We're entering the school robotics team in this season's contest and need a robot that picks plastic balls off the floor and throws them into a goal. We build one a year, and students should be driving it early so they get practice. The balls are 127 mm across (some measure 122, some 131) and weigh 75 g. It may carry three, and I want all three away within 3 s. The goal's lip is 1 m up, and we'd throw from 1.2 to 3 m. Drivers want to sidestep, do 1.5 m/s, and keep collecting while the goal is up to 80 degrees off to either side. Going from one side to the other should take under a second. It should take balls across at least 280 mm of its front. The first 30 s run without a driver.

The rules: it fits a 457 mm cube at the start and never grows past 457 mm in length or width. Eight motors at most, bought controllers only, one 12 V, 3 Ah pack (113.5 x 90.5 x 23 mm) behind a 20 A fuse and a main switch, and a 165 x 63.5 mm team sign on two sides. Matches last two and a half minutes on flat foam tiles indoors. I'd like two matches per pack, and a pack change by hand in under a minute. Robots ram each other, so allow 500 N sideways on its flank or against anything exposed at the front, and 200 N sideways on its top. Keep it under 17 kg so one student can lift it.

We have a saw, a drill press, a lathe, a small mill and filament printers. Outside we can get sheet cutting and bending, CNC milling, welding, casting, resin and powder printing, short-run moulding, plating and coating, plus the usual robot parts shops.

## Design

The balls set the scale. Three of 127 mm in a 457 mm robot can't queue flat on the floor and leave room for motors, so the lane has to climb. The goal may be 80 degrees off while the front is still collecting. A thrower fixed to the chassis would have to turn the intake away from the balls every time, so the thrower turns by itself, and the balls rise through the middle of its bearing.

**Keeping the front open**

To sidestep I need mecanum wheels or omni wheels set diagonally at the corners. Diagonal wheels eat the corners of the intake, so I take four 104 mm mecanum wheels in narrow pods, each between two 4 mm plates 52 mm apart. A motor on each wheel axle would be simplest, but the front pair would then lie across the mouth. I move the motors inboard, to x = 46 and -26 mm, and drive each wheel 1:1 by a 9 mm belt. The centres of 110 and 130 mm suit belts of 68 and 76 teeth, so nothing needs adjusting. The mouth is then 312 mm wide between the inner plates.

At 435 rpm the wheels give 435/60 x π x 0.104 = 2.4 m/s. Holding 1.5 m/s leaves 37 % of the 1.8 N m stall torque, about 51 N of push in all, where rolling drag of 15 % of the robot's weight asks 22 N. The 312 rpm type of this motor would just cover that at a full 12 V, but at 11 V it would have only about 6 N left.

A front roller at fixed height would squeeze a 131 mm ball 9 mm more than a 122 mm one. Mine hangs on two arms 112 mm long that swing 9 degrees each side of level. Its underside travels from 108 to 143 mm above the floor, so it rides over any ball and presses with its own weight. At level it reaches furthest forward, 1 mm behind the nose of the drive plates. Slanted-roller wheels at its ends push balls inward, and two printed guides close the gap between mouth and lane.

Another robot's corner can still reach the roller. 500 N at mid-span gives 500 x 246/4 = 31 N m on an 8 mm hexagon of 53 mm³, or 580 MPa. The free-cutting steel of my other shafts would stay bent, so this one is quenched and tempered 42CrMo4, good for 900 MPa.

**Three balls upward**

The lane is 136 mm wide. A 20 degree ramp leads to a riser curved at 141 mm about the upper feed shaft. The drive motors reach in to 40 mm from the middle, so the riser is only 66 mm wide and the balls pass over the motors. Stiff rollers would grind against waiting balls. Soft six-finger stars fold and brush past, while still driving small and large balls alike. One 435 rpm motor turns both lane shafts and, through a jack pulley on the arm pivot, the front roller half as fast again.

A gate holds the first ball inside the turret bore. A flap would put the queue's push on the servo. A half hoop pivoted near the ball's centre sends that push through its pivots instead. A colour sensor looks at this ball.

**Throwing sideways on the move**

A catapult must reset for each ball, which is hard three times in 3 s. I use a 96 mm flywheel against a fixed hood of 165 mm radius. The gap is 117 mm, so a 127 mm ball is squeezed by 10 and a 122 mm one by 5. The ball leaves at 56 degrees, from about 0.39 m up. Clearing the lip at 3 m then takes about 6.1 m/s, and at 1.2 m about 4.5 m/s, so speed alone sets range and the hood needs no joint. At 4,000 rpm the tread runs at 20 m/s. A ball rolling on the hood would leave at half that, so there is ample room for slip.

A ball at 7 m/s takes 0.075 x 7 x 0.048 = 0.025 N m s from the wheel. Two 82 mm steel discs bring the inertia to about 0.0011 kg m², and the speed drops about 5 %. Without them it would drop about 13 % while the ball is still being thrown. Two 6,000 rpm motors, one belted to each end of the shaft, restore this in about 0.3 s. The upper motor's centres don't suit a whole number of belt teeth, so an idler lifts one run to make up the length.

The turret stands on a bought 200 mm turntable bearing. A 170-tooth ring and a 74-tooth pinion gear its motor down 2.3:1, for 1.3 N m continuous and 5.2 N m peak. With about 2.6 kg at a 100 mm radius, 1.3 N m swings it 160 degrees in about half a second. Countersunk screws locate bearing and motor in one deck, which fixes the mesh. Its leads hang in a sleeved loop, so I limit travel to 90 degrees each way in software, with hard stops at 92.

**Making one**

For one robot no mould or die makes sense. Flat pieces are laser cut: 6061 for drive plates, intake plates, arms and the controller panel, acetal for walls, deck and cheeks, where balls rub or weight matters. Bearing seats are reamed afterwards, since a cut edge is no press fit. Gears, most pulleys, hood and gate are powder-printed PA12, which needs no supports and is strong in every direction. Ramp, riser, guides, cradle and sign holders are filament-printed PETG. Where a printed piece needs strong threads, brass inserts are melted in. Bars and posts are sawn and drilled, shafts turned from hexagon bar. Motors, wheels, channel, bearings, belts and electrics are bought.

**Building and looking after it**

The rear channels carry the controllers. Inner plates with motors come next, then cross bars, two sprung tracking wheels for the driverless start, lane and walls. Wheels, outer plates, main switch, drive leads, fuse and battery follow, and from then on students can drive the base. The intake drops in later as one bench-built unit. Its plates end 96 mm above the floor, and the drive leads run below them at 82 mm. Only the lead from fuse to switch crosses its way, so with the battery unplugged that lead is pulled off the switch's tab, and pushed on again afterwards. Then come the deck with its bearing, the turret, the other leads and the door. With the sign holders off, holes in the side walls let the lane's pulleys be drawn out for a belt change. The battery sits behind an opening in the left wall under a hook-and-loop strap, with plug and fuse above it. The main switch is high on the right wall. The rear door hangs on two cable ties and opens with one strap.

**Against the request**

- Cube at the start: met, 453 x 440 x 423 mm.
- Growth beyond 457 mm: to be tested. With the turret about 25 degrees round, a cheek corner passes the rear by 3.5 mm, making 456.5 mm. That leaves only half a millimetre for coating and build errors. If the built robot measures more than 457, the cheeks' rear edges and the noses of outer plates and wedges must be cut back, which gains about 1.5 mm before the upper pulleys and the front roller stand out furthest.
- Mass: met on paper. I budgeted 13 kg; the pieces add up to about 14.7 kg, under 17.
- Mouth: met in width, 312 mm against 280; that balls at its edges reach the lane is to be tested.
- Sidestep: met, by four mecanum wheels with a motor each.
- Speed: to be tested on the foam tiles, since their drag is a guess. At the 19 A allowed below the pack sags, and at 11 V the wheel motors can still push with about 39 N at 1.5 m/s. With the other four motors drawing 9.2 A, the limit leaves the wheels 9.8 A, or about 37 N, enough for drag of a quarter of the robot's weight.
- Aim: met, 90 degrees each way against 80, side to side in about half a second by estimate, against one second.
- Range from 1.2 to 3 m: to be tested, since slip is a guess and the nearest throw comes in flat.
- Three balls in 3 s: to be tested. I estimate 0.7 s a ball. Three waiting balls ask about 0.41 N m of a motor good for 0.45, and three of 131 mm slightly more than it can hold continuously. So the stars' fingers must be trimmed further, or the motor rested while three balls wait.
- 500 N on the flank: to be tested. A screw done up to 1.5 N m already presses its standoff's seat with about 1,900 N, or 150 MPa. All of the push on one standoff adds 500/12.6 = 40 MPa, and 190 stays under the 240 MPa at which 6061-T6 yields. But the inner plate then bends between that standoff and the nearest bar or channel, and a corner may strike a single strut of the outer plate.
- 500 N at the front: the roller's shaft stays straight; its arms and pivots, the nose wedges, the ramp and the front edges of deck and intake plates are to be tested.
- 200 N on top: to be tested. Two panel tabs take it at 200/(2 x 16) = 6 MPa, where the acetal deck yields at about 65, but a push far forward or high on the turret also twists and bends the deck.
- Two matches per pack: met on paper. Eight motors at a quarter of their 9.2 A stall draw 18.4 A. But the wheel motors draw a third more than the 312 rpm type for the same push, which would make about 21.5 A, over the 20 A fuse. So software, still to be written, must read the currents from the controllers and keep the total at 19 A, easing the wheels first. At that, 3 Ah lasts 9.5 minutes against 5. It must also cut any motor that draws over 4 A for 3 s, which stops long stalls and still lets the flywheel spin up.
- Pack change: by hand, no tools; the minute is to be timed.
- Balls of 122 to 131 mm, and the driverless start: to be tested.
- Students driving early: met, since the base drives before intake, deck and turret go on. With leads and battery last, nobody could drive until the whole robot stood.
- Motors, controllers, fuse, switch and sign holders: met, with eight motors of the eight allowed, two bought controllers, a 20 A fuse, one main switch, and a 166 mm slot on each side for the 165 mm sign.

Two more weak spots stay open. The belts run on fixed centres with no take-up for wear, so I must add idlers or set a time for changing belts. The eight encoder inputs are all used, so the intake motor and one flywheel motor run without feedback. The other flywheel motor's encoder reads the shaft they share, but an intake jam must be read from the motor's current.

design.py (build123d, millimetres) builds the pieces and their assembly, and ends with product, the parts list, where each made piece names the folder of its shop programs. Its other words: bodies: what moves as one, the first standing still; joins: how the copies of a body hold; joints: a tree, each at 0 in the pose drawn; stops: copies that meet at the end of a range; couples: gears, screws, belts and cables; rolls: how it runs on the floor; cables: drawn only; order: each copy with the way it comes from, and how far; show: about six seconds of the product at work; along: threaded on before the wire is fixed; yearly: how many are made in a year; spec: the ratings, loads, sizes and flows of such a product; drives: what moves each axis; tools: tool points with their payload. Part 1 of 4:

FILE: design.py
"""FTC competition robot: mecanum base, roller intake, ball lane with gate, and a turret with a hooded flywheel."""
import math
from functools import cache

from build123d import *

# x points forward, y to the left, z up. Flat upright pieces are drawn in (x, z); the turret's pieces in its own frame.

SIDES = (1, -1)  # left, right
BALL_D, BALL_KG = 127, 0.075


def polar(centre, radius, angle):
    return centre[0] + radius * math.cos(math.radians(angle)), centre[1] + radius * math.sin(math.radians(angle))


# ---------------------------------------------------------------- screws and bearings
M4, M4_CORE, M4_CLEAR, M4_PITCH = 4, 3.3, 4.5, 0.7
M3, M3_CORE, M3_CLEAR, M3_PITCH = 3, 2.5, 3.4, 0.5
SINK_D = 9  # countersink for ISO 10642 M4
INSERT_D, INSERT_L = 5, 8  # hole of the shop's heat-set insert M4, which is drawn as it lies once its knurl is melted in
M6, M6_PITCH, M6_HOLE, M6_NUT, M6_WASHER, M4_WASHER = 6, 1, 6.2, (10, 5.2), (1.6, 12, 6.4), (0.8, 9, 4.3)
PIN_THREAD_L, PIN_NECK, PIN_HEAD = 11, (4.6, 2.6), (13, 5.5, 4)  # shoulder screws ISO 7379, 8 mm
M4_LARGE_WASHER = (1, 12, 4.3)  # ISO 7093
TAPPING_D, TAPPING_L, TAPPING_HEAD, TAPPING_PILOT = 3.9, 13, (7.4, 3.2), 3.1  # thread-forming screw for plastics
TAP_DEPTH, SHAFT_TAP_DEPTH, TAP_RUN_OUT = 12, 10, 3
PATTERN = 16  # goBILDA pattern: four M4 on a 16 mm square
PATTERN_BORE = 14
BEARING_BORE, BEARING_D, BEARING_W, BEARING_FLANGE_D, BEARING_FLANGE = 8, 16, 5, 18, 1.1  # F688ZZ
BALL_TRACK_R = 5.7
# Each flange lies between its plate and a shoulder of the shaft, so no bearing hangs on its fit.
SEAT_D, PLASTIC_SEAT_D, JOURNAL_D = BEARING_D - 0.01, BEARING_D - 0.08, BEARING_BORE - 0.02  # outer ring pressed in, shaft a slip fit
END_FLOAT = 0.4  # of each shaft between its bearings
SEAT_MOUTH_D = 16.6  # lead-in of the bearing seats
SHIM_D, SHIM_T = 22, 0.5  # DIN 988, keeps the inboard bearings off the channels
HEX = 8  # shafts, across flats
FLATS = 6  # their ends, across flats
REX, REX_D, REX_L = 7, 8, 24  # goBILDA 8 mm REX motor shaft
PRINT_PLAY, METAL_PLAY = 0.2, 0.04
CHAMFER, ROD_CHAMFER = 0.4, 0.3

# ---------------------------------------------------------------- base
AXLE_Z, WHEEL_X = 52, 156
AXLES = [(end * WHEEL_X, AXLE_Z) for end in SIDES]  # front, rear
DRIVE_MOTOR_X = {-1: -26, 1: 46}  # rear, front
FRAME_Y = 156  # inside of the inner plates
PLATE_T, STANDOFF_D, STANDOFF_L = 4, 6, 52
STANDOFF_HOLE, STANDOFF_CHAMFER = 4.2, 0.1  # seats of 12.6 mm2, masked from the powder, for screws done up to 1.5 N m
POD_Y = FRAME_Y + PLATE_T
OUTER_Y = POD_Y + STANDOFF_L
PLATE_REAR, PLATE_NOSE, INNER_NOSE, PLATE_LOW, PLATE_HIGH = -214, 239, 216, 7, 111
PLATE_TOP = [(36, PLATE_HIGH), (32, 107), (-18, 107), (-22, PLATE_HIGH), (-183, PLATE_HIGH), (-188, 106), (PLATE_REAR, 106)]
PLATE_BOTTOM = [(PLATE_REAR, 10), (-198, 10), (-190, PLATE_LOW), (-98, PLATE_LOW), (-93, 12), (-35, 12), (-30, PLATE_LOW),
                (44, PLATE_LOW), (49, 12), (98, 12), (103, PLATE_LOW)]
PLATE_WINDOWS = [
    [(-194, 97), (-156, 69), (-110, 97)],
    [(-203, 86), (-203, 33), (-170, 55)],
    [(-189, 22), (-127, 22), (-158, 41)],
    [(-145, 50), (-97, 22), (-53, 55), (-93, 98), (-145, 57)],
    [(-77, 23), (-40, 23), (-34, 31), (-52, 42)],
    [(-73, 98), (-48, 67), (-35, 76), (-53, 98)],
    [(-36, 98), (-6, 70), (14, 70), (42, 98)],
    [(-22, 23), (33, 23), (7, 49)],
    [(58, 98), (42, 77), (58, 75), (76, 98)],
    [(69, 57), (108, 22), (118, 22), (142, 36), (142, 70), (109, 100)],
    [(132, 98), (172, 66), (192, 66), (192, 98)],
]
OUTER_WINDOWS = [[(45, 23), (87, 23), (62, 35), (48, 29)], [(144, 21), (196, 21), (196, 38), (178, 38)]]  # the inner plates are solid at the bars
OUTER_HOLES = [(88, 100), (-138, 37), (-175, 71)]
WINDOW_R = 2
SPARE_HOLES = (8, 32)  # two pairs over and under each motor pattern
END_STANDOFFS = [(-206, 100), (-206, 16), (-103, 13), (38, 13)]
WALL_STANDOFFS = [(-101, 105), (124, 105)]  # their inner screws also carry wall and intake plate
WEDGE_SCREWS = [(206, 15), (206, 103)]
WEDGE_BACK, WEDGE_EAR_BACK, WEDGE_EAR_H, WEDGE_EAR_T = 211, 200.5, 15, (12, 4)  # thickness of the outer and the inner ears

CHANNEL, CHANNEL_T, CHANNEL_PITCH, GRID, GRID_D = 48, 2.5, 24, 8, 4.1  # goBILDA 1120 U-channel
SIDE_CHANNEL_X, SIDE_CHANNEL_HOLES, CROSS_CHANNEL_HOLES = -148, 3, 8
CHANNEL_TOP = AXLE_Z + CHANNEL / 2
CROSS_Y = FRAME_Y - CHANNEL
BLOCK, BLOCK_T = CHANNEL - 2 * CHANNEL_T, 12
BLOCK_EDGE_Y = CROSS_Y - GRID
CHANNEL_SCREWS = [(-WHEEL_X + i * GRID, AXLE_Z + k * GRID) for i, k in ((-3, -2), (-2, 2), (2, -2), (2, 2))]
BAR_W, BAR_H, BAR_Z, BAR_X = 25, 10, 10, (10.5, 142)  # cross bars, the front one close to the axle
BAR_TOP = BAR_Z + BAR_H
BAR_END_PITCH, BAR_FOOT_Y, BAR_RAMP_Y, BAR_GUIDE_Y = 13, 24, 45, (90, 135)
BAR_SCREWS = [(x + s * BAR_END_PITCH / 2, BAR_Z + BAR_H / 2) for x in BAR_X for s in SIDES]
TRACKER_X, TRACKER, TRACKER_LOW, TRACKER_HIGH, TRACKER_WHEEL_D, TRACKER_WHEEL_W = 85, 36, 14, 50, 32, 11
TRACKER_PIVOT, TRACKER_ARM_L, TRACKER_ARM_R, TRACKER_SLOT, TRACKER_SWING = (-2, 24), 29, 5, 16, (-10, 15)
TRACKER_ANGLE = math.degrees(math.asin((TRACKER_WHEEL_D / 2 - TRACKER_PIVOT[1]) / TRACKER_ARM_L))
TRACKER_ROLLERS, TRACKER_ROLLER_D, TRACKER_ROLLER_L, TRACKER_PIN = 10, 5, 9.5, 1.5
TRACKER_SCREWS = [(TRACKER_X + s * 12, 20) for s in SIDES]

WHEEL_D, WHEEL_Y, WHEEL_WEB = 104, 192, 8
ROLLERS, ROLLER_D, ROLLER_END_D, ROLLER_L, ROLLER_PIN = 10, 18, 13.6, 38, 3
ROLLER_R = (WHEEL_D - ROLLER_D) / 2
CORE_D, CORE_W, CORE_POCKET_D, DISC_T, CLAMP_BOLT_R = 56, 26, 41, 1.5, 24
TAB_AT = ROLLER_L / 2 + 0.3

# belt profiles: pitch, width, back and land from the pitch line, tooth radius, tooth centre under the land
HTD5 = dict(pitch=5, width=9, back=1.17, land=0.57, tooth=1.45, sunk=0.6)
HTD3 = dict(pitch=3, width=6, back=0.86, land=0.38, tooth=0.85, sunk=0.3)
DRIVE_TEETH, INTAKE_TEETH, JACK_TEETH, SHOOTER_TEETH = 24, 16, 24, 40
PULLEY_FLANGE, PULLEY_PLAY, PULLEY_FLOOR, BELT_LEAD_IN = 1.2, 0.6, 3, 1
DRIVE_BELT_Y, DRIVE_BOSS_D, SET_SCREW_Y, SET_SCREW_L = 167.7, 18, 177, 5

# ---------------------------------------------------------------- motors
MOTOR_D, GEARBOX_D, CAN_L, CAP_L = 36, 36, 38, 36  # goBILDA 5203
GEARBOX_L = {"Drive": 42, "Turret": 42, "Intake": 42, "Shooter": 33}
OUTLET_FROM_END, OUTLET_R = 8, 20

# ---------------------------------------------------------------- body
SHEET_T, DECK_T, DECK_TOP = 3, 4, 236
DECK_Z = DECK_TOP - DECK_T
BODY_REAR, WALL_FRONT, DECK_FRONT, DECK_Y = -196, 210, 220, 168
WALL_Y = FRAME_Y - SHEET_T
WALL_TABS, TAB_L, TAB_PLAY = (-160, 190), 16, 0.4
POST, POST_X, POST_Y = 10, -188, 148
POST_L, POST_TAP_DEPTH = DECK_Z - CHANNEL_TOP, 10
POST_HOLES, POST_HOLE_D = [20 + GRID * k for k in range(15)], 4.2
CORNER, CORNER_L, CORNER_X, CORNER_Y = 10, 33, 177, 145
SWITCH_AT, SWITCH_RIM, SWITCH_CUT, SWITCH_DEPTH = (-108, 216), (33, 16), (29, 13), 18
SWITCH_HOLES = [(-109, 204), (-94, 204)]
SIGN_AT, SIGN_L, SIGN_H, SIGN_HOLE_X, SIGN_HOLE_PITCH = (83, 158), 224, 76, 104, 16
SIGN_SLOT, SIGN_BACK, SIGN_EAR, SIGN_RAIL, SIGN_LIP = 166, 2.5, 4, 8.5, 3  # takes a 165 x 63.5 mm FTC robot sign
SIGN_SILL, SIGN_LIP_H = 5, 30  # the sign is laid in above the lips, under the deck's edge, and drops behind them
SIGN_SCREWS = [(SIGN_AT[0] + s * SIGN_HOLE_X, SIGN_AT[1] + 2 * SIGN_HOLE_PITCH) for s in SIDES]
DOOR_LOW = 71
DOOR_OUTLINE = [(-153, DOOR_LOW), (146, DOOR_LOW), (146, 83), (125, 83), (125, 101), (136, 108), (DECK_Y, 108), (DECK_Y, DECK_TOP),
                (-DECK_Y, DECK_TOP), (-DECK_Y, 138), (-121, 138), (-121, 86), (-153, 86)]
DOOR_HOLES = [(-147, 228), (-155, 228), (-147, 217), (141, 228), (133, 228), (106, 228), (90, 228), (82, 228), (82, 220),
              (108, 83), (98, 83), (90, 83), (90, 92), (-135, 78), (-143, 78), (-94, 106), (123, 228), (123, 220)]
TIE_W, TIE_T, TIE_HOLE = 2.5, 1, 3.5
TOP_TIE_Y, TOP_TIE_X, TOP_TIE_Z, LOW_TIE_Y, LOW_TIE_Z = 162, -187, 226, 44, 81.5
STRAP_Y, STRAP_W, STRAP_T, STRAP_LOW, STRAP_END = 16, 22, 2, 82, -181
STRAP_SLOT, STRAP_SLOT_X, STRAP_FOOT = (26, 3), -189, -152
SLEEVE_D, SLEEVE_HOLE_D, SLEEVE_AT = 13, 20, (-181, -90)
DECK_HOLE, DECK_HOLE_D, DECK_SLOT, DECK_SLOT_SIZE = (-115, -87), 12, (-170, 90), (30, 11)
DECK_SMALL_HOLES = [(-35, -102), (-183, -117), (-171, -148)]

# ---------------------------------------------------------------- intake and lane
# The motor's belt turns the transfer shaft. That drives the feed shaft on the left, and on the right a jack pulley on the
# pivot of the arms, which drives the front roller half as fast again. The centres are those of belts of 58, 43, 36 and 65 teeth.
FEED_AT = (38, 200)
TRANSFER_AT = polar(FEED_AT, 105, -11)
INTAKE_MOTOR_AT = polar(TRANSFER_AT, 67.5, 27.5)
PIVOT_AT = polar(TRANSFER_AT, 50, 231)
# The front roller rides over a ball and presses on it with its own weight. Its arms swing evenly about level, so it stays
# behind the nose, and the robot within 457 mm, all the way.
ARM_L, ARM_SWING, ARM_END_R = 112.3, 18, 12
INTAKE_AT = polar(PIVOT_AT, ARM_L, -ARM_SWING / 2)
ROLLER_AXES = {"intake": INTAKE_AT, "transfer": TRANSFER_AT, "feed": FEED_AT}
FRONT_WHEEL_D, SOFT_WHEEL_W, FRONT_WHEELS, VECTOR_WHEELS = 32, 24, 10, 4
# Soft stars carry the balls up the lane. A finger folds under 1 to 3 N, so it drives balls of 122 to 131 mm alike, and
# brushes past those that wait at the gate.
TRANSFER_STAR_D, FEED_STAR_D, STAR_W, STAR_HUB_D, FINGERS, FINGER_T = 94, 76, 10, 14, 6, 2
COLLAR_D, COLLAR_W = 16, 8
INTAKE_Y = 115  # inside of the intake plates
INTAKE_OUT_Y = INTAKE_Y + PLATE_T
LANE_FLOAT = 2  # of the lane's shafts: it takes up the scatter of bar, walls, standoffs and powder
ROLLER_END_Y, INNER_BELT_Y, OUTER_BELT_Y = 146, 132.5, 144.5
INTAKE_OUTLINE = [(-110, 96), (140, 96), (198, 147), (198, 188), (216, 197), (216, DECK_Z), (-68, DECK_Z), (-68, 192), (-110, 113)]
INTAKE_WINDOWS = [[(-91, 105), (-10, 105), (-58, 182)], [(0, 107), (27, 180), (14, 190), (-52, 190)], [(9, 105), (110, 105), (94, 140), (39, 183)],
                  [(54, 184), (104, 153), (125, 165), (125, 192), (164, 223), (54, 223)], [(162, 160), (170, 135), (189, 152), (189, 186), (172, 213), (156, 196)],
                  [(2, 201), (21, 201), (28, 223), (2, 223)]]
# The right arm is located on its pin, beside the jack pulley; the left one floats on its pin.
PIN_L, ARM_GAP, JACK_PLAY = {1: 10, -1: 25}, 1, 0.2
ARM_Y = INTAKE_OUT_Y + M6_WASHER[0] + BEARING_FLANGE  # inside of the arms
JACK_Y = (ARM_Y + BEARING_W + ARM_GAP, ARM_Y + PIN_L[-1] - JACK_PLAY - 2 * BEARING_FLANGE)  # the seats of its bearings' flanges
ARM_ROD_AT = polar(INTAKE_AT, 22, 105)  # the rod that joins the arms
ARM_STOP_R, ARM_STOP_L, ARM_SLOT_PLAY = 45, 10, 0.3  # a stop on each arm runs in a slot of the plate
ARM_STOP_AT = polar(PIVOT_AT, ARM_STOP_R, -ARM_SWING / 2)
CORNER_AT = (CORNER_X, DECK_Z - CORNER / 2)
MOUNT_AF, MOUNT_L, STUD_L = 7, WALL_Y - INTAKE_OUT_Y, 25
# With the plain transfer pulleys drawn out through the walls, the belts lift off and leave by the open front.
SERVICE_HOLES = {1: [(TRANSFER_AT, 28), (FEED_AT, 32), (INTAKE_MOTOR_AT, 8)], -1: [(TRANSFER_AT, 28), (PIVOT_AT, 16)]}
TUBE_D, TUBE_WALL = 12, 1.2  # spacer tubes
LANE_Y, RISER_Y, SKIN = 68, 33, 4  # beside the riser a drive motor can be tilted out
RISER_R, RISER_TOP, TONGUE_Y = 141, 229, 12  # the open gate lies behind the riser's tongue
LANE_FLOOR = FEED_AT[1] - RISER_R
RAMP_BACK, RAMP_NOSE, RAMP_ANGLE, RAMP_LOW, RAMP_LIP, RAMP_SEAT = 69, 192, 20, 7.5, 1.5, 3.5
RAMP_SCREWS, RISER_SCREWS, BOSS_D = [(80, 43), (118, 30)], [polar(FEED_AT, RISER_R + 8, a) for a in (228, 196)], 12
LANE_OUTLINE = [(-118, 160), (-66, 74), (RAMP_BACK, 74), (RAMP_BACK, 22), (150, 22), (150, 170), (30, 170), (15, 198), (-118, 198)]
GUIDE_FROM, GUIDE_TO, GUIDE_TOP, GUIDE_RIBS = (152, 72), (170, 155), 92, (82.5, 112)
# The gate is a half hoop that arches over the first ball inside the turret's bore, so that ball's push passes through its pivot.
# Three balls of 127 mm then wait at (-40, 216), (46, 122) and (167, 86), the last on the ramp and behind the front roller.
GATE_AT, GATE_R, GATE_W, GATE_T, GATE_BAR, GATE_PIN, GATE_ANGLE, GATE_SWING = (-43, 210), 69.5, 8, 5, 12, 8, 95, 85
GATE_PIN_END = INTAKE_OUT_Y + LANE_FLOAT / 2  # the push draws the hoop's ends together, so a washer holds the pin behind the left plate
STAR_NOTCH = (61, 14)  # in the deck, under the turntable: how far forward, and to each side
SERVO_L, SERVO_W, SERVO_AXIS, SERVO_UP, SERVO_DOWN, SERVO_EAR_T = 40.4, 20, 10.1, 10, 26.7, 2.5  # standard servo
SERVO_EARS, SERVO_PITCH, SERVO_SPLINE, SERVO_TIP, SERVO_SOCKET = 54.5, (49.5, 10), 5.9, 15.4, 3.4
HORN_D, HORN_T, HORN_SCREWS, GATE_FLANGE_T = 30, 6, [(s * PATTERN / 2, s * PATTERN / 2) for s in SIDES], 4
SERVO_Y = INTAKE_OUT_Y + SERVO_EAR_T
HORN_Y = SERVO_Y - SERVO_TIP + SERVO_SOCKET - HORN_T  # the face that carries the gate
SERVO_MID = (GATE_AT[0] - SERVO_AXIS + SERVO_L / 2, GATE_AT[1])
SERVO_SCREWS = [(SERVO_MID[0] + a * SERVO_PITCH[0] / 2, SERVO_MID[1] + b * SERVO_PITCH[1] / 2) for a in SIDES for b in SIDES]
SENSOR_AT, SENSOR_PITCH = (-40, 186), 32  # it looks at the ball that waits under the gate
SENSOR_SCREWS = [(SENSOR_AT[0] + s * SENSOR_PITCH / 2, SENSOR_AT[1]) for s in SIDES]

# ---------------------------------------------------------------- electrics
PANEL_X = -WHEEL_X + CHANNEL / 2
PANEL_HALF = [(50, 68), (88, 36), (106, 36), (106, CHANNEL_TOP), (70, CHANNEL_TOP), (70, 88), (126, 88), (126, DECK_Z)]
PANEL_WINDOW, PANEL_TAB_Y = (68, 106), 33  # its tabs brace the deck sideways
HUB_L, HUB_W, HUB_H, HUB_EAR, HUB_HOLES, HUB_Y, HUB_Z = 143, 103, 29.5, 8, (128, 88), 73.5, 159.5  # REV hubs
PLUG_SIZE = {"Motor plug": (9, 8), "Signal plug": (10, 4.5), "Power plug": (5.2, 10.2),  # JST VH, JST PH 4 poles, XT30
             "Link plug": (8, 4.5), "Servo plug": (7.6, 2.6)}  # JST PH 3 poles for RS485, 3 pins at 2.54 mm
PLUG_IN, PLUG_OUT, PLUG_GRIP = 6, 7, 0.05
PORTS = {**{f"motor {k}": ("Motor plug", 22 * k - 33, 42) for k in range(4)},
         **{f"encoder {k}": ("Signal plug", 22 * k - 33, 29) for k in range(4)},
         "power in": ("Power plug", -54, 26), "power out": ("Power plug", -54, 8),
         "link": ("Link plug", 0, -42), "i2c": ("Signal plug", -33, -42), "servo": ("Servo plug", 33, -42)}
WEB_Z = CHANNEL_TOP - CHANNEL_T
# The battery stands in a cradle behind an opening in the left wall, under one strap, with its plug and the fuse above it.
BATTERY, BATTERY_X, BATTERY_LOW = (113.5, 90.5, 23), -103, 112  # REV slim battery
BATTERY_TOP = BATTERY_LOW + BATTERY[1]
CRADLE_W, CRADLE_DEPTH, CRADLE_T, CRADLE_TOP, CRADLE_BOSS = 115, 23.5, 2.5, 224, 11
CRADLE_Y = WALL_Y - CRADLE_DEPTH  # the face that battery and fuse holder lie on
CRADLE_SCREWS = [(BATTERY_X + s * (CRADLE_W + CRADLE_BOSS) / 2, z) for s in SIDES for z in (BATTERY_LOW + 8, BATTERY_TOP - CRADLE_BOSS / 2)]
CRADLE_WINDOWS, BATTERY_STRAP_X = [((-144, 157), (22, 70)), ((-76, 157), (48, 70))], -116
FUSE_AT, FUSE_SIZE, FUSE_SOCKET_X, FUSE_SCREW_X = (-80, 213.5), (42, 18, 16), 15, 16

# ---------------------------------------------------------------- turret
# A screw head under the inner race meets the ends of a recess in the deck's bore. At power-up the turret runs gently onto one
# of these stops to find its zero, and then keeps to 90 degrees each way.
TURRET_X, TURRET_YAW, TURRET_SWING = -43, -4, 92
STOP_HEAD_D, STOP_SPACER_L, STOP_RECESS_R = 7, 4, 84.5
RACE_D, RACE_H, RACE_STEP, RACE_FOOT = 200, 9, 2, 3
RACE_SPLIT_D, RACE_BORE = 175, 150
RACE_Z = DECK_TOP + RACE_FOOT
RACE_OUTER_R, RACE_INNER_R, RACE_SCREW_ANGLE = 94, 80, 30
GEAR_Z = RACE_Z + RACE_STEP + RACE_H
MODULE, RING_TEETH, PINION_TEETH, BACKLASH, RING_H, PINION_H = 1, 170, 74, 0.35, 10, 8
PINION_GAP = 1  # the pinion's teeth run this far above the inner race
RING_BORE, RING_PILOT = 144, 3  # countersunk screws centre turntable and motor in the deck, which fixes the mesh
CLAMP_D, CLAMP_H, CLAMP_SLIT, PINCH_X, PINCH_SEAT = 36, 10, 1, 14.5, 6  # the pinion's clamping hub
RING_TOP = GEAR_Z + RING_H
PINION_X, PINION_Z = TURRET_X - MODULE * (RING_TEETH + PINION_TEETH) / 2, GEAR_Z + PINION_GAP
PINION_BORE_DEPTH = DECK_Z + REX_L - PINION_Z
RING_SCREWS = [(a * RACE_INNER_R * math.cos(math.radians(RACE_SCREW_ANGLE)), b * RACE_INNER_R * math.sin(math.radians(RACE_SCREW_ANGLE)))
               for a in SIDES for b in SIDES]
LUG_AT, LUG_PITCH, LUG_L, LUG_W, LUG_TOP = (-56.5, 269), 9, 21, 11, 275
SHOT_R, SHOT_ROOM = 105, 66  # the way of the squeezed ball's centre round the flywheel, and the room that a ball of 131 mm needs
LUG_SCREWS = [(LUG_AT[0] + s * LUG_PITCH / 2, LUG_AT[1]) for s in SIDES]
CHEEK_Y, CHEEK_T = 68, 6
CHEEK_OUT = CHEEK_Y + CHEEK_T
CHEEK_REAR, CHEEK_FRONT, CHEEK_LOW, CHEEK_CORNER_R = -158, 93, 262, 12
CHEEK_ARC = [(CHEEK_REAR, 357), (-121, 404), (-67, 421)]
CHEEK_BROW = (83, 358)
CHEEK_WINDOWS = [[(-101, 358), (-88, 352), (31, 338), (31, 343), (-60, 385), (-76, 385)],
                 [(-122, 332), (-122, 308), (-108, 305), (-103, 318), (-86, 317), (-84, 311), (-6, 319), (13, 326), (13, 331), (-104, 342)],
                 [(-80, 277), (-36, 277), (-36, 305), (-84, 299)],
                 [(6, 293), (76, 281), (76, 312), (60, 322), (6, 313)]]
CHEEK_SPARE = (-103, 398)
CHEEK_TIE_D, CHEEK_TIE_HOLES, CHEEK_TIE_SLOT = 3, [(-136, 310), (-149, 286), (-152, 279), (-122, 267)], (-108, 281)  # right cheek only
FLYWHEEL_AT, UPPER_MOTOR_AT, LOWER_MOTOR_AT = (73, 329), (-126, 352), (-126, 292)
FLYWHEEL_D, FLYWHEEL_W, TREAD_T = 96, 32, 7
INERTIA_D, INERTIA_T, INERTIA_CHAMFER = 82, 10, 0.5
INERTIA_DISH = (64, 46, 3)  # across its rim, across its floor, deep
INERTIA_HUB = INERTIA_T - INERTIA_DISH[2]
FLYWHEEL_HEX_L = 2 * (CHEEK_Y - BEARING_FLANGE) - END_FLOAT
SHOOTER_END_Y, SHOOTER_BELT_Y = CHEEK_Y + REX_L, 88.5
ROD_D, RODS = 8, [(-107, 374), (-147, 271), (-108, 272)]
ROD_SEAM_Y, ROD_STUD_L = -18, 16  # the top rod is two, joined by a stud
TOP_RODS = {"Long tie rod": CHEEK_Y - ROD_SEAM_Y, "Short tie rod": CHEEK_Y + ROD_SEAM_Y}
HOOD_R, HOOD_T, HOOD_LIP_ANGLE, HOOD_FOOT_ANGLE = 165, 4, 146, 203
HOOD_BOSS, HOOD_BOSSES = (9, 11, 12), [(164, 155), (168, 186.5), (168, 197)]  # radius and angle about the flywheel
FACING_T, FACING_STEP_ANGLE = 0.5, 184
GUARD_R, GUARD_T, GUARD_LIP_ANGLE, GUARD_FOOT, GUARD_ARM_W = 69, 4, 31, 8, 11
GUARD_SCREWS = [(86, 351), (86, 273)]
BRACKET_T, BRACKET_AT = 2, (-28, 268)
BRACKET_HOLES = [(BRACKET_AT[0] + GRID * i, BRACKET_AT[1] + GRID * k) for k in range(8) for i in range(7 if k < 3 else 3)]
BRACKET_SCREWS, IDLER_AT = [BRACKET_HOLES[0], BRACKET_HOLES[6]], BRACKET_HOLES[-2]
IDLER_D, IDLER_W = 16, 8
LEAD_TIE_Y, BUNDLE_R, BUNDLE_D = -24, 22, 7.6  # the shooter's leads are tied to the lower motor
BRANCH_D, BRANCH_SHIFT = 4.8, 1.3  # the upper motor's leads, where their tie binds them
POST_TIE_Z = 157  # and to the right post, so that no pull reaches their plugs


# ================================================================ helpers
UP = (Align.CENTER, Align.CENTER, Align.MIN)
DOWN = (Align.CENTER, Align.CENTER, Align.MAX)


def square(centre=(0, 0), pitch=PATTERN):
    return [(centre[0] + a * pitch / 2, centre[1] + b * pitch / 2) for a in SIDES for b in SIDES]


HOOD_SCREWS = [polar(FLYWHEEL_AT, *boss) for boss in HOOD_BOSSES]
RACE_SCREWS = [polar((TURRET_X, 0), RACE_OUTER_R, a) for a in range(30, 360, 60)]


def outline(points, radius=0):
    """A polygon with rounded corners."""
    turning = sum(a[0] * b[1] - b[0] * a[1] for a, b in zip(points, points[1:] + points[:1]))
    with BuildSketch() as shape:
        Polygon(*(points if turning > 0 else points[::-1]), align=None)
        if radius:
            fillet(shape.vertices(), radius)
    return shape.sketch


def sector(centre, inner, outer, start, end):
    """Part of a ring, between two angles."""
    with BuildSketch() as shape:
        with BuildLine():
            for radius in (inner, outer):
                ThreePointArc(*[polar(centre, radius, a) for a in (start, (start + end) / 2, end)])
            for a in (start, end):
                Line(polar(centre, inner, a), polar(centre, outer, a))
        make_face()
    return shape.sketch


def box_shape(x0, x1, y0, y1, radius=0):
    return outline([(x0, y0), (x1, y0), (x1, y1), (x0, y1)], radius)


def band(path, thickness):
    """A closed strap that lies round a polygon."""
    with BuildSketch() as shape:
        add(outline(path))
        offset(amount=thickness)
        add(outline(path), mode=Mode.SUBTRACT)
    return shape.sketch


def pierce(centres, diameter):
    """Round holes in the sketch that is being drawn."""
    with Locations(*centres):
        Circle(diameter / 2, mode=Mode.SUBTRACT)


def facing(point, normal, x_dir=None):
    return Location(Plane(point, x_dir=x_dir, z_dir=normal))


def outward(spot, y, side, turn=0):
    """On the side (1 left, -1 right) at the (x, z) spot, y from the middle, with z pointing out."""
    return facing((spot[0], side * y, spot[1]), (0, side, 0), (math.cos(math.radians(turn)), 0, math.sin(math.radians(turn))))


def inward(spot, y, side):
    return facing((spot[0], side * y, spot[1]), (0, -side, 0), (1, 0, 0))


@cache
def tapped_hole(depth):
    """M4, with the tap drill's run-out and point."""
    end = depth + TAP_RUN_OUT
    with BuildPart() as hole:
        with BuildSketch(Plane.XZ):
            add(outline([(0, 0), (M4 / 2, 0), (M4 / 2, -depth), (M4_CORE / 2, -depth), (M4_CORE / 2, -end),
                         (0, -end - M4_CORE / 2 / math.tan(math.radians(59)))]))
        revolve(axis=Axis.Z)
    return hole.part


def tap(places, depth=TAP_DEPTH):
    with Locations(*places):
        add(tapped_hole(depth), mode=Mode.SUBTRACT)


def insert_holes(places):
    with Locations(*places):
        Cylinder(INSERT_D / 2, INSERT_L + 2, align=DOWN, mode=Mode.SUBTRACT)


def bearing_seats(spots, thickness, diameter=SEAT_D):
    """Through a plate that lies on z = 0, with a lead-in at both faces."""
    with Locations(*[plate_face(spot, side, thickness) for spot in spots for side in SIDES]):
        CounterSinkHole(diameter / 2, SEAT_MOUTH_D / 2, counter_sink_angle=90)


def plate_face(spot, side, thickness=PLATE_T):
    """A place on that face of an upright plate which looks to the given side."""
    return facing((*spot, 0 if side > 0 else thickness), (0, 0, -side))


def both_faces(spots, width):
    """Places on the two flat faces of a profile that is extruded evenly about z = 0."""
    return [facing((*spot, s * width / 2), (0, 0, s)) for spot in spots for s in SIDES]


def bore_shape(kind, play=0.0):
    """Section of a shaft: "hex" bar, "rex" motor shaft, or an end with two "flats"."""
    with BuildSketch() as shape:
        if kind == "flats":
            Rectangle(2 * BEARING_BORE, FLATS + play)
        else:
            RegularPolygon(((HEX if kind == "hex" else REX) + play) / 2, 6, major_radius=False)
        if kind != "hex":
            Circle((REX_D + play) / 2, mode=Mode.INTERSECT)
    return shape.sketch


# ================================================================ standard parts
HEADS = {"ISO4762": {4: (7, 4, 3)}, "ISO7380": {4: (7.6, 2.2, 2.5), 3: (5.7, 1.65, 2)}, "ISO10642": {4: (8.96, 2.48, 2.5)},
         "ISO4026": {4: (4, 3.5, 2)}}


@cache
def make_screw(name):
    standard, size = name.split(" M")
    d, length = map(int, size.split("x"))
    head, high, key = HEADS[standard][d]
    with BuildPart() as screw:
        with BuildSketch(Plane.XZ):
            with BuildLine():
                shank = [(0, -length), (d / 2 - CHAMFER, -length), (d / 2, CHAMFER - length)]
                if standard == "ISO4026":
                    Polyline(*shank, (d / 2, 0), (0, 0), close=True)
                elif standard == "ISO10642":
                    Polyline(*shank, (d / 2, -high), (head / 2, 0), (0, 0), close=True)
                elif standard == "ISO4762":
                    Polyline(*shank, (d / 2, 0), (head / 2, 0), (head / 2, high - CHAMFER), (head / 2 - CHAMFER, high), (0, high), close=True)
                else:
                    Polyline((0.4 * d, high), (0, high), *shank, (d / 2, 0), (head / 2, 0), (head / 2, 0.3))
                    RadiusArc((head / 2, 0.3), (0.4 * d, high), -d)
            make_face()
        revolve(axis=Axis.Z)
        with BuildSketch(Plane.XY.offset(0 if standard in ("ISO10642", "ISO4026") else high)):
            RegularPolygon(key / 2, 6, major_radius=False)
        extrude(amount=-0.55 * high, mode=Mode.SUBTRACT)
    return screw.part


@cache
def make_tapping_screw():
    head, high = TAPPING_HEAD
    with BuildPart() as screw:
        Cylinder(head / 2, high, align=UP)
        fillet(screw.edges().sort_by(Axis.Z)[-1], high / 2)
        Cylinder(TAPPING_D / 2, TAPPING_L - TAPPING_PILOT, align=DOWN)
        with Locations((0, 0, -TAPPING_L)):
            Cone(CHAMFER, TAPPING_D / 2, TAPPING_PILOT, align=UP)
        with Locations(*[Location((0, 0, high), turn) for turn in (0, 90)]):  # cross recess
            Box(TAPPING_D, 1, high / 2, align=DOWN, mode=Mode.SUBTRACT)
    return screw.part


@cache
def make_lock_nut(d):
    flats, body, high = {4: (7, 3.2, 5), 3: (5.5, 2.4, 4)}[d]
    with BuildPart() as nut:
        with BuildSketch():
            RegularPolygon(flats / 2, 6, major_radius=False)
        extrude(amount=body)
        Cylinder(flats / 2 - 0.2, high, align=UP)
        Hole(d / 2)
    return nut.part


@cache
def make_hexagon(flats, high, thread):
    """A plain nut, or a standoff that is threaded right through."""
    with BuildPart() as nut:
        with BuildSketch():
            RegularPolygon(flats / 2, 6, major_radius=False)
        extrude(amount=high)
        Hole(thread / 2)
    return nut.part


@cache
def make_shoulder_screw(length):
    """The shoulder stands on z = 0."""
    head, high, key = PIN_HEAD
    with BuildPart() as screw:
        Cylinder(PIN_NECK[0] / 2, PIN_NECK[1], align=DOWN)
        with Locations((0, 0, -PIN_NECK[1])):
            Cylinder(M6 / 2, PIN_THREAD_L - PIN_NECK[1], align=DOWN)
        Cylinder(JOURNAL_D / 2, length, align=UP)
        with Locations((0, 0, length)):
            Cylinder(head / 2, high, align=UP)
        chamfer(screw.edges().group_by(Axis.Z)[0] + screw.edges().group_by(Axis.Z)[-1], CHAMFER)
        with BuildSketch(Plane.XY.offset(length + high)):
            RegularPolygon(key / 2, 6, major_radius=False)
        extrude(amount=-0.6 * high, mode=Mode.SUBTRACT)
    return screw.part


@cache
def make_insert():
    with BuildPart() as insert:
        Cylinder(INSERT_D / 2, INSERT_L, align=DOWN)
        Hole(M4 / 2)
    return insert.part


@cache
def make_spacer(length, outside=8, bore=4.3):
    with BuildPart() as spacer:
        Cylinder(outside / 2, length, align=UP)
        Hole(bore / 2)
    return spacer.part


@cache
def make_shim():
    with BuildPart() as shim:
        Cylinder(SHIM_D / 2, SHIM_T, align=UP)
        Hole((BEARING_D + 0.1) / 2)
    return shim.part


@cache
def make_bearing_outer():
    """The flange seats on z = 0, the ring points to +z."""
    with BuildPart() as ring:
        Cylinder(BEARING_FLANGE_D / 2, BEARING_FLANGE, align=DOWN)
        Cylinder(BEARING_D / 2, BEARING_W - BEARING_FLANGE, align=UP)
        Hole(13.4 / 2)
        with Locations((0, 0, 0.4 - BEARING_FLANGE)):  # shields
            Cylinder(13.4 / 2, BEARING_W - 0.8, align=UP)
        Hole(10.7 / 2)
        with Locations((0, 0, BEARING_W / 2 - BEARING_FLANGE)):
            Torus(BALL_TRACK_R, 1)
    return ring.part


@cache
def make_bearing_inner():
    with BuildPart() as ring:
        with Locations((0, 0, -BEARING_FLANGE)):
            Cylinder(10.6 / 2, BEARING_W, align=UP)
        Hole(BEARING_BORE / 2)
        with Locations((0, 0, BEARING_W / 2 - BEARING_FLANGE)):
            Torus(BALL_TRACK_R, 1.04, mode=Mode.SUBTRACT)
    return ring.part


# ================================================================ gear motors: face on z = 0, shaft to +z, leads at +x
@cache
def make_gearbox(length):
    with BuildPart() as gearbox:
        Cylinder(GEARBOX_D / 2, length, align=DOWN)
        chamfer(gearbox.edges().filter_by(GeomType.CIRCLE), 1)
        with Locations(*square()):
            Hole(M4 / 2, 10)
        Hole(REX_D / 2 + 0.03, 12)
    return gearbox.part


@cache
def make_motor_can():
    with BuildPart() as can:
        Cylinder(MOTOR_D / 2, CAN_L, align=DOWN)
    return can.part


@cache
def make_encoder_cap():
    with BuildPart() as cap:
        Cylinder(MOTOR_D / 2 - 0.5, CAP_L, align=DOWN)
        with Locations((0, 0, -CAP_L / 2)):
            Cylinder(MOTOR_D / 2 + 0.5, CAP_L / 2, align=DOWN)
        fillet(cap.edges().sort_by(Axis.Z)[0], 2)
        with Locations((OUTLET_R - 3, 0, OUTLET_FROM_END - CAP_L)):  # terminals of motor and encoder
            Box(6, 16, 8)
    return cap.part


@cache
def make_motor_shaft():
    with BuildPart() as shaft:
        Cylinder(REX_D / 2, 11.9, align=DOWN)
        with BuildSketch():
            add(bore_shape("rex"))
        extrude(amount=REX_L)
        with Locations((0, 0, REX_L)):
            Hole(M4 / 2, 10)
    return shaft.part


# ================================================================ belts, pulleys and gears
def pitch_radius(profile, teeth):
    return teeth * profile["pitch"] / (2 * math.pi)


def on_pulleys(profile, teeth, *centres):
    return [(centre, pitch_radius(profile, teeth)) for centre in centres]


# each belt: its profile, and the wheels that it passes anticlockwise; a negative radius presses on its back
BELTS = {
    "Rear drive belt": (HTD5, on_pulleys(HTD5, DRIVE_TEETH, (-WHEEL_X, AXLE_Z), (DRIVE_MOTOR_X[-1], AXLE_Z))),
    "Front drive belt": (HTD5, on_pulleys(HTD5, DRIVE_TEETH, (WHEEL_X, AXLE_Z), (DRIVE_MOTOR_X[1], AXLE_Z))),
    "Motor belt": (HTD5, on_pulleys(HTD5, INTAKE_TEETH, TRANSFER_AT, INTAKE_MOTOR_AT)),
    "Feed belt": (HTD5, on_pulleys(HTD5, INTAKE_TEETH, TRANSFER_AT, FEED_AT)),
    "Transfer belt": (HTD5, on_pulleys(HTD5, INTAKE_TEETH, TRANSFER_AT, PIVOT_AT)),
    "Intake belt": (HTD5, on_pulleys(HTD5, JACK_TEETH, PIVOT_AT) + on_pulleys(HTD5, INTAKE_TEETH, INTAKE_AT)),
    "Upper shooter belt": (HTD3, on_pulleys(HTD3, SHOOTER_TEETH, FLYWHEEL_AT, UPPER_MOTOR_AT) + [(IDLER_AT, -IDLER_D / 2 - HTD3["back"])]),
    "Lower shooter belt": (HTD3, on_pulleys(HTD3, SHOOTER_TEETH, FLYWHEEL_AT, LOWER_MOTOR_AT)),
}


def belt_runs(wheels):
    """For each wheel: the direction of the belt's outward normal as it leaves, the wrap before that, and the run that follows."""
    leave, run = [], []
    for (a, ra), (b, rb) in zip(wheels, wheels[1:] + wheels[:1]):
        gap = math.dist(a, b)
        leave.append(math.degrees(math.atan2(b[1] - a[1], b[0] - a[0]) - math.acos((ra - rb) / gap)))
        run.append(math.sqrt(gap ** 2 - (ra - rb) ** 2))
    wrap = [(leave[k] - leave[k - 1]) % 360 - (360 if r < 0 else 0) for k, (_, r) in enumerate(wheels)]
    return leave, wrap, run


def belt_length(name):
    wheels = BELTS[name][1]
    _, wrap, run = belt_runs(wheels)
    return sum(run) + sum(r * math.radians(w) for (_, r), w in zip(wheels, wrap))


def belt_teeth(name):
    """Each tooth: its centre, the wheel that it lies on (None on a run), and the direction of its normal."""
    profile, wheels = BELTS[name]
    leave, wrap, run = belt_runs(wheels)
    step = belt_length(name) / round(belt_length(name) / profile["pitch"])
    depth, teeth = profile["land"] + profile["sunk"], []
    s = (-math.radians(leave[0] - wrap[0]) * wheels[0][1]) % profile["pitch"]  # the first pulley has a groove toward +x
    for k, (centre, r) in enumerate(wheels):
        arc = r * math.radians(wrap[k])
        while s < arc + run[k]:
            normal = leave[k] - math.degrees(max(arc - s, 0) / r)
            teeth.append((polar(polar(centre, r - depth, normal), max(s - arc, 0), normal + 90), k if s < arc else None, normal))
            s += step
        s -= arc + run[k]
    return teeth


def second_pulley_turn(name, teeth=SHOOTER_TEETH):
    """The angle at which the belt's second pulley meshes."""
    normals = [normal for _, wheel, normal in belt_teeth(name) if wheel == 1]
    return normals[len(normals) // 2] % (360 / teeth)


def belt_loop(wheels, out):
    leave, wrap, _ = belt_runs(wheels)
    with BuildSketch() as loop:
        with BuildLine():
            for k, ((a, ra), (b, rb)) in enumerate(zip(wheels, wheels[1:] + wheels[:1])):
                ThreePointArc(*[polar(a, ra + out, leave[k] - wrap[k] * f) for f in (1, 0.5, 0)])
                Line(polar(a, ra + out, leave[k]), polar(b, rb + out, leave[k]))
        make_face()
    return loop.sketch


@cache
def make_belt(name):
    profile, wheels = BELTS[name]
    with BuildPart() as belt:
        with BuildSketch():
            with Locations(*[centre for centre, _, _ in belt_teeth(name)]):
                Circle(profile["tooth"])
            add(belt_loop(wheels, profile["back"]) - belt_loop(wheels, -profile["land"]))
        extrude(amount=profile["width"] / 2, both=True, dir=(0, 0, 1))
    return belt.part


def pulley_half(profile):
    return (profile["width"] + PULLEY_PLAY) / 2 + PULLEY_FLANGE


def toothed_drum(profile, teeth, low, high, open_ends=()):
    """A belt slides on over the chamfer of an open end: 1 the high one, -1 the low one."""
    tip = pitch_radius(profile, teeth) - profile["land"]
    groove = profile["tooth"] + 0.1
    with BuildPart() as drum:
        with BuildSketch(Plane.XY.offset(low)):
            Circle(tip)
            with PolarLocations(tip - profile["sunk"] + groove, teeth):
                SlotCenterToCenter(2 * groove, 2 * groove, mode=Mode.SUBTRACT)
        extrude(amount=high - low)
        for end in open_ends:
            z = high if end > 0 else low
            with BuildSketch(Plane.XZ):
                add(outline([(tip - BELT_LEAD_IN, z), (tip + BELT_LEAD_IN, z), (tip + BELT_LEAD_IN, z - 2 * end * BELT_LEAD_IN)]))
            revolve(axis=Axis.Z, mode=Mode.SUBTRACT)
    return drum.part


def pulley_rim(profile, teeth, flange_d, flanges=SIDES):
    """A toothed rim, centred on the belt, with a flange or a lead-in on each side."""
    half = pulley_half(profile)
    high, low = (s * (half - PULLEY_FLANGE * (s in flanges)) for s in SIDES)
    with BuildPart() as rim:
        add(toothed_drum(profile, teeth, low, high, [s for s in SIDES if s not in flanges]))
        with Locations(*[(0, 0, s * (half - PULLEY_FLANGE / 2)) for s in flanges]):
            Cylinder(flange_d / 2, PULLEY_FLANGE)
    return rim.part


def shaft_socket(kind, mouth, floor):
    """The blind bore for a shaft's end, with its lead-in and the end screw's hole, in the part that is being built."""
    add(extrude_shape(bore_shape(kind, PRINT_PLAY), mouth, floor), mode=Mode.SUBTRACT)
    with Locations((0, 0, mouth)):
        Cone(REX_D / 2 + 0.5, FLATS / 2, 1, align=UP, mode=Mode.SUBTRACT)
    Hole(M4_CLEAR / 2)


def extrude_shape(shape, low, high):
    with BuildPart() as prism:
        with BuildSketch(Plane.XY.offset(low)):
            add(shape)
        extrude(amount=high - low, dir=(0, 0, 1))
    return prism.part


DRIVE_FLANGE_D, INTAKE_FLANGE_D, SHOOTER_FLANGE_D = 40, 30, 42
AXLE_Y, AXLE_HEX_L = POD_Y + (SHIM_T + STANDOFF_L) / 2, STANDOFF_L - SHIM_T - 2 * BEARING_FLANGE - END_FLOAT
AXLE_END = AXLE_HEX_L / 2 + BEARING_W - 0.5


@cache
def make_wheel_hub():
    start, end = (AXLE_Y - DRIVE_BELT_Y + s * AXLE_HEX_L / 2 for s in (-1, 1))
    seat = WHEEL_Y - WHEEL_WEB / 2 - DRIVE_BELT_Y
    with BuildPart() as hub:
        add(pulley_rim(HTD5, DRIVE_TEETH, DRIVE_FLANGE_D, [1]))  # it slides into its belt, which the motor's pulley guides
        with Locations((0, 0, -pulley_half(HTD5))):  # clear of the bearing's flange
            Cylinder(SHIM_D / 2, 1, align=UP, mode=Mode.SUBTRACT)
        Cylinder(16, seat, align=UP)
        Cylinder((PATTERN_BORE - PRINT_PLAY) / 2, seat + WHEEL_WEB, align=UP)  # pilot in the wheel's web
        with Locations((0, 0, start)):
            Cylinder(6.5, end - start, align=UP)  # bears on the inner rings
        chamfer(hub.edges().sort_by(Axis.Z)[-1], CHAMFER)
        add(extrude_shape(bore_shape("hex", PRINT_PLAY), start, end), mode=Mode.SUBTRACT)
        with Locations((0, 0, start)):  # lead-in for the axle
            Cone(HEX / 2 + 0.9, HEX / 2, 0.9, align=UP, mode=Mode.SUBTRACT)
        insert_holes([(*spot, seat) for spot in square()])
    return hub.part


SET_SCREW_THREAD = facing((0, DRIVE_BOSS_D / 2, SET_SCREW_Y - DRIVE_BELT_Y), (0, 1, 0))


@cache
def make_drive_pulley():
    end = FRAME_Y + REX_L - DRIVE_BELT_Y
    with BuildPart() as pulley:
        add(pulley_rim(HTD5, DRIVE_TEETH, DRIVE_FLANGE_D))
        Cylinder(DRIVE_BOSS_D / 2, end, align=UP)
        chamfer(pulley.edges().sort_by(Axis.Z)[-1], CHAMFER)
        add(extrude_shape(bore_shape("rex", METAL_PLAY), -end, end), mode=Mode.SUBTRACT)
        with Locations(SET_SCREW_THREAD):
            Hole(M4 / 2, DRIVE_BOSS_D / 2)
    return pulley.part


def screw_recess(floor):
    """For the head of a pulley's end screw."""
    with Locations((0, 0, floor + PULLEY_FLOOR)):
        Cylinder(5, pulley_half(HTD5), align=UP, mode=Mode.SUBTRACT)


@cache
def make_roller_pulley():
    floor = ROLLER_END_Y - OUTER_BELT_Y
    with BuildPart() as pulley:
        add(pulley_rim(HTD5, INTAKE_TEETH, INTAKE_FLANGE_D))
        screw_recess(floor)
        shaft_socket("flats", -pulley_half(HTD5), floor)
    return pulley.part

@cache
def make_transfer_pulley():
    """Wide enough for two belts and without flanges, so that it slides into and out of them."""
    floor, mouth = ROLLER_END_Y - OUTER_BELT_Y, INNER_BELT_Y - OUTER_BELT_Y - pulley_half(HTD5)
    with BuildPart() as pulley:
        add(toothed_drum(HTD5, INTAKE_TEETH, mouth, pulley_half(HTD5), SIDES))
        screw_recess(floor)
        shaft_socket("flats", mouth, floor)
    return pulley.part


@cache
def make_intake_motor_pulley():
    floor, mouth = (y - INNER_BELT_Y for y in (INTAKE_Y + REX_L, INTAKE_OUT_Y + 2))
    with BuildPart() as pulley:
        add(pulley_rim(HTD5, INTAKE_TEETH, INTAKE_FLANGE_D))
        with Locations((0, 0, mouth)):
            Cylinder(7, floor + PULLEY_FLOOR - mouth, align=UP)
        shaft_socket("rex", mouth, floor)
    return pulley.part


@cache
def make_jack_pulley():
    step, end = pulley_half(HTD5) - PULLEY_FLANGE, OUTER_BELT_Y - INNER_BELT_Y + pulley_half(HTD5)
    with BuildPart() as pulley:
        add(pulley_rim(HTD5, INTAKE_TEETH, INTAKE_FLANGE_D, [-1]))
        add(toothed_drum(HTD5, JACK_TEETH, step, end, [1]))
        Hole(PLASTIC_SEAT_D / 2)
        for y, way in zip(JACK_Y, (-1, 1)):  # the bearings' flanges and the pin's head lie sunk
            with Locations(facing((0, 0, y - INNER_BELT_Y), (0, 0, way))):
                Cylinder(BEARING_FLANGE_D / 2 + 0.3, end, align=UP, mode=Mode.SUBTRACT)
                CounterSinkHole(PLASTIC_SEAT_D / 2, SEAT_MOUTH_D / 2, 1, counter_sink_angle=90)
    return pulley.part


@cache
def make_shooter_pulley(bore):
    floor, mouth = SHOOTER_END_Y - SHOOTER_BELT_Y, CHEEK_OUT + 5 - SHOOTER_BELT_Y
    with BuildPart() as pulley:
        add(pulley_rim(HTD3, SHOOTER_TEETH, SHOOTER_FLANGE_D))
        with Locations((0, 0, pulley_half(HTD3))):
            Hole(13, 2.5)  # dished face
        with Locations((0, 0, mouth)):
            Cylinder(6.5, floor + PULLEY_FLOOR - mouth, align=UP)
        shaft_socket(bore, mouth, floor)
    return pulley.part


def gear_shape(teeth):
    """Involute teeth of 20 degrees, one of them toward +x."""
    pitch = MODULE * teeth / 2
    base = pitch * math.cos(math.radians(20))

    def half_tooth(r):
        involute = lambda a: math.tan(a) - a
        return math.degrees((math.pi * MODULE - BACKLASH) / (4 * pitch) + involute(math.radians(20)) - involute(math.acos(base / r)))

    radii = (pitch - 1.25 * MODULE, pitch, pitch + 0.9 * MODULE)
    flanks = [[polar((0, 0), r, 360 * k / teeth + s * half_tooth(r)) for r in radii[::-s]] for k in range(teeth) for s in (-1, 1)]
    edges = [edge for flank, following in zip(flanks, flanks[1:] + flanks[:1])
             for edge in (Edge.make_three_point_arc(*flank), Edge.make_line(flank[-1], following[0]))]
    return Face(Wire(edges))


# ================================================================ drive pods
def pod_plate_shape(nose):
    with BuildSketch() as plate:
        add(outline(PLATE_BOTTOM + [(nose, PLATE_LOW), (nose, PLATE_HIGH)] + PLATE_TOP, 3))
        for window in PLATE_WINDOWS:
            add(outline(window, WINDOW_R), mode=Mode.SUBTRACT)
        pierce(END_STANDOFFS + WALL_STANDOFFS, STANDOFF_HOLE)
        pierce(WEDGE_SCREWS, M4_CLEAR)
        for x in DRIVE_MOTOR_X.values():
            pierce([(x, AXLE_Z)], PATTERN_BORE)
            pierce(square((x, AXLE_Z)), M4_CLEAR)
    return plate.sketch


@cache
def make_outer_plate():
    with BuildPart() as plate:
        with BuildSketch():
            add(pod_plate_shape(PLATE_NOSE))
            for window in OUTER_WINDOWS:
                add(outline(window, WINDOW_R), mode=Mode.SUBTRACT)
            pierce(OUTER_HOLES, M4)
            for x in DRIVE_MOTOR_X.values():
                pierce([(x + a * SPARE_HOLES[0] / 2, AXLE_Z + b * SPARE_HOLES[1] / 2) for a in SIDES for b in SIDES], M4)
        extrude(amount=PLATE_T)
        bearing_seats(AXLES, PLATE_T)
    return plate.part


POD_SUNK = [spot for x in DRIVE_MOTOR_X.values() for spot in square((x, AXLE_Z))] + CHANNEL_SCREWS + BAR_SCREWS + TRACKER_SCREWS


@cache
def make_inner_plate(side):
    with BuildPart() as plate:
        with BuildSketch():
            add(pod_plate_shape(INNER_NOSE))
        extrude(amount=PLATE_T)
        bearing_seats(AXLES, PLATE_T)
        with Locations(*[plate_face(spot, side) for spot in POD_SUNK], *[plate_face(spot, -side) for spot in WEDGE_SCREWS]):
            CounterSinkHole(M4_CLEAR / 2, SINK_D / 2, counter_sink_angle=90)
    return plate.part


def tapped_rod(diameter, length, edge=ROD_CHAMFER):
    with BuildPart() as rod:
        Cylinder(diameter / 2, length)
        chamfer(rod.edges().filter_by(GeomType.CIRCLE), edge)
        tap(both_faces([(0, 0)], length))
    return rod.part


@cache
def make_standoff():
    return tapped_rod(STANDOFF_D, STANDOFF_L, STANDOFF_CHAMFER)


@cache
def make_nose_wedge():
    """Drawn in plan, its outer face on y = 0; turned over, it serves the other side."""
    high = PLATE_HIGH - PLATE_LOW
    with BuildPart() as wedge:
        with BuildSketch():
            add(outline([(WEDGE_BACK, 0), (PLATE_NOSE, 0), (PLATE_NOSE, 2), (INNER_NOSE, STANDOFF_L), (WEDGE_BACK, STANDOFF_L)]))
        extrude(amount=high / 2, both=True)
        for y, thickness in zip((0, STANDOFF_L - WEDGE_EAR_T[1]), WEDGE_EAR_T):
            with Locations(*[(WEDGE_EAR_BACK, y, s * (high - WEDGE_EAR_H) / 2) for s in SIDES]):
                Box(WEDGE_BACK - WEDGE_EAR_BACK, thickness, WEDGE_EAR_H, align=(Align.MIN, Align.MIN, Align.CENTER))
        insert_holes([facing((x, 0, z - PLATE_LOW - high / 2), (0, -1, 0)) for x, z in WEDGE_SCREWS])
        with Locations(*[facing((x, STANDOFF_L, z - PLATE_LOW - high / 2), (0, 1, 0)) for x, z in WEDGE_SCREWS]):
            Hole(M4_CLEAR / 2, WEDGE_EAR_T[1])
    return wedge.part


def hex_shaft(hex_l, end, flats_from=None):
    """Hexagon bar with a journal at each end; where it takes pulleys, with two flats and a thread."""
    with BuildPart() as shaft:
        Cylinder(JOURNAL_D / 2, 2 * end)
        chamfer(shaft.edges().filter_by(GeomType.CIRCLE), CHAMFER)
        add(extrude_shape(bore_shape("hex"), -hex_l / 2, hex_l / 2))
        if flats_from:
            with Locations(*[(0, a * (FLATS + HEX) / 2, b * (flats_from + end) / 2) for a in SIDES for b in SIDES]):
                Box(2 * HEX, HEX, end - flats_from, mode=Mode.SUBTRACT)
            tap(both_faces([(0, 0)], 2 * end), SHAFT_TAP_DEPTH)
    return shaft.part


@cache
def make_wheel_axle():
    return hex_shaft(AXLE_HEX_L, AXLE_END)


# ================================================================ mecanum wheel: axis z; hand is the way its rollers lean
def roller_places(hand):
    return [Rot(0, 0, 360 * k / ROLLERS) * Pos(ROLLER_R, 0, 0) * Rot(45 * hand, 0, 0) for k in range(ROLLERS)]


CLAMP_BOLTS = [polar((0, 0), CLAMP_BOLT_R, a) for a in range(0, 360, 90)]


@cache
def make_wheel_core():
    with BuildPart() as core:
        Cylinder(CORE_D / 2, CORE_W)
        with Locations(*both_faces([(0, 0)], CORE_W)):
            Hole(CORE_POCKET_D / 2, (CORE_W - WHEEL_WEB) / 2)
        Hole(PATTERN_BORE / 2)
        with Locations(*square()):
            Hole(GRID_D / 2)
        with Locations(*CLAMP_BOLTS):
            Hole(M3 / 2)
    return core.part


@cache
def make_wheel_disc(hand):
    with BuildSketch() as tab:
        add(outline([(-17, 5 * hand), (-17, -9 * hand), (-8, -9 * hand), (1.5, -4.2 * hand), (1.5, 4.2 * hand), (-6, 5 * hand)]))
        Circle(4.5)
        Circle(ROLLER_PIN / 2, mode=Mode.SUBTRACT)
    with BuildPart() as disc:
        with BuildSketch(Plane.XY.offset(CORE_W / 2)):
            Circle(33)
            with PolarLocations(0, ROLLERS):
                add(outline([(30, 1 * hand), (30, -14 * hand), (37, -14 * hand), (35.5, -7 * hand)]))
            Circle(CORE_POCKET_D / 2, mode=Mode.SUBTRACT)
            pierce(CLAMP_BOLTS, M3)
        extrude(amount=DISC_T)
        with Locations(*roller_places(hand)):
            add(extrude_shape(tab.sketch, TAB_AT, TAB_AT + DISC_T))
    return disc.part


@cache
def make_wheel_pins(hand):
    """The rollers' pins with their end nuts, and the four clamp bolts."""
    def bolt(grip, flats, nut):
        with BuildPart() as one:
            Cylinder(ROLLER_PIN / 2, grip)
            with BuildSketch(*[Plane(place) for place in both_faces([(0, 0)], grip)]):
                RegularPolygon(flats / 2, 6, major_radius=False)
            extrude(amount=nut)
        return one.part

    with BuildPart() as pins:
        with Locations(*roller_places(hand)):
            add(bolt(2 * (TAB_AT + DISC_T), 4.5, 1.8))
        with Locations(*CLAMP_BOLTS):
            add(bolt(CORE_W + 2 * DISC_T, 5.5, 3))
    return pins.part


def barrel(diameter, end_d, length, pin):
    with BuildPart() as roller:
        with BuildSketch(Plane.XZ):
            with BuildLine():
                ends = [(end_d / 2, s * length / 2) for s in SIDES]
                ThreePointArc(ends[0], (diameter / 2, 0), ends[1])
                Polyline(ends[0], (pin / 2 + 0.04, length / 2), (pin / 2 + 0.04, -length / 2), ends[1])
            make_face()
        revolve(axis=Axis.Z)
    return roller.part


@cache
def make_wheel_roller():
    return barrel(ROLLER_D, ROLLER_END_D, ROLLER_L, ROLLER_PIN)


# ================================================================ frame
@cache
def make_channel(bores):
    """Along x, its web on top."""
    length = (bores + 1) * CHANNEL_PITCH
    stations = [(k - (bores - 1) / 2) * CHANNEL_PITCH for k in range(bores)]
    columns = [x + s * GRID for x in stations for s in SIDES] + [s * (length / 2 - GRID) for s in SIDES]
    with BuildSketch() as pattern:
        with Locations(*[(x, 0) for x in stations]):
            Circle(PATTERN_BORE / 2)
            with Locations(*[(0, s * 13.65) for s in SIDES]):
                SlotCenterToCenter(4.7, GRID_D, rotation=90)
        with Locations(*[(x, k * GRID) for x in columns for k in (-2, -1, 1, 2)],
                       *[(x + CHANNEL_PITCH / 2, k * 12) for x in stations[:-1] for k in (-1, 0, 1)]):
            Circle(GRID_D / 2)
    with BuildPart() as channel:
        Box(length, CHANNEL, CHANNEL)
        with Locations((0, 0, -CHANNEL_T)):
            Box(length, BLOCK, CHANNEL, mode=Mode.SUBTRACT)
        extrude(pattern.sketch, amount=CHANNEL, dir=(0, 0, 1), mode=Mode.SUBTRACT)
        extrude(Plane.XZ * pattern.sketch, amount=CHANNEL, both=True, mode=Mode.SUBTRACT)
    return channel.part


BLOCK_THREADS = [facing((x, 0, z), (0, 1, 0)) for x, z in square(pitch=2 * PATTERN)] + [
    facing(Vector(0, -GRID, 0) + Vector(way) * BLOCK / 2 + Vector(across) * s * GRID, way)
    for way, across in (((0, 0, 1), (1, 0, 0)), ((1, 0, 0), (0, 0, 1)), ((-1, 0, 0), (0, 0, 1))) for s in SIDES]


@cache
def make_end_block():
    with BuildPart() as block:
        Box(BLOCK, BLOCK_T, BLOCK, align=(Align.CENTER, Align.MAX, Align.CENTER))
        with Locations(Rot(90, 0, 0)):
            Hole(PATTERN_BORE / 2)
        with Locations(*BLOCK_THREADS):
            Hole(M4 / 2, 10)
    return block.part


BAR_END_THREADS = [facing((a * BAR_END_PITCH / 2, s * FRAME_Y, 0), (0, s, 0)) for a in SIDES for s in SIDES]
POST_THREADS = [facing((0, 0, POST_L), (0, 0, 1)), facing((0, 0, 0), (0, 0, -1))]
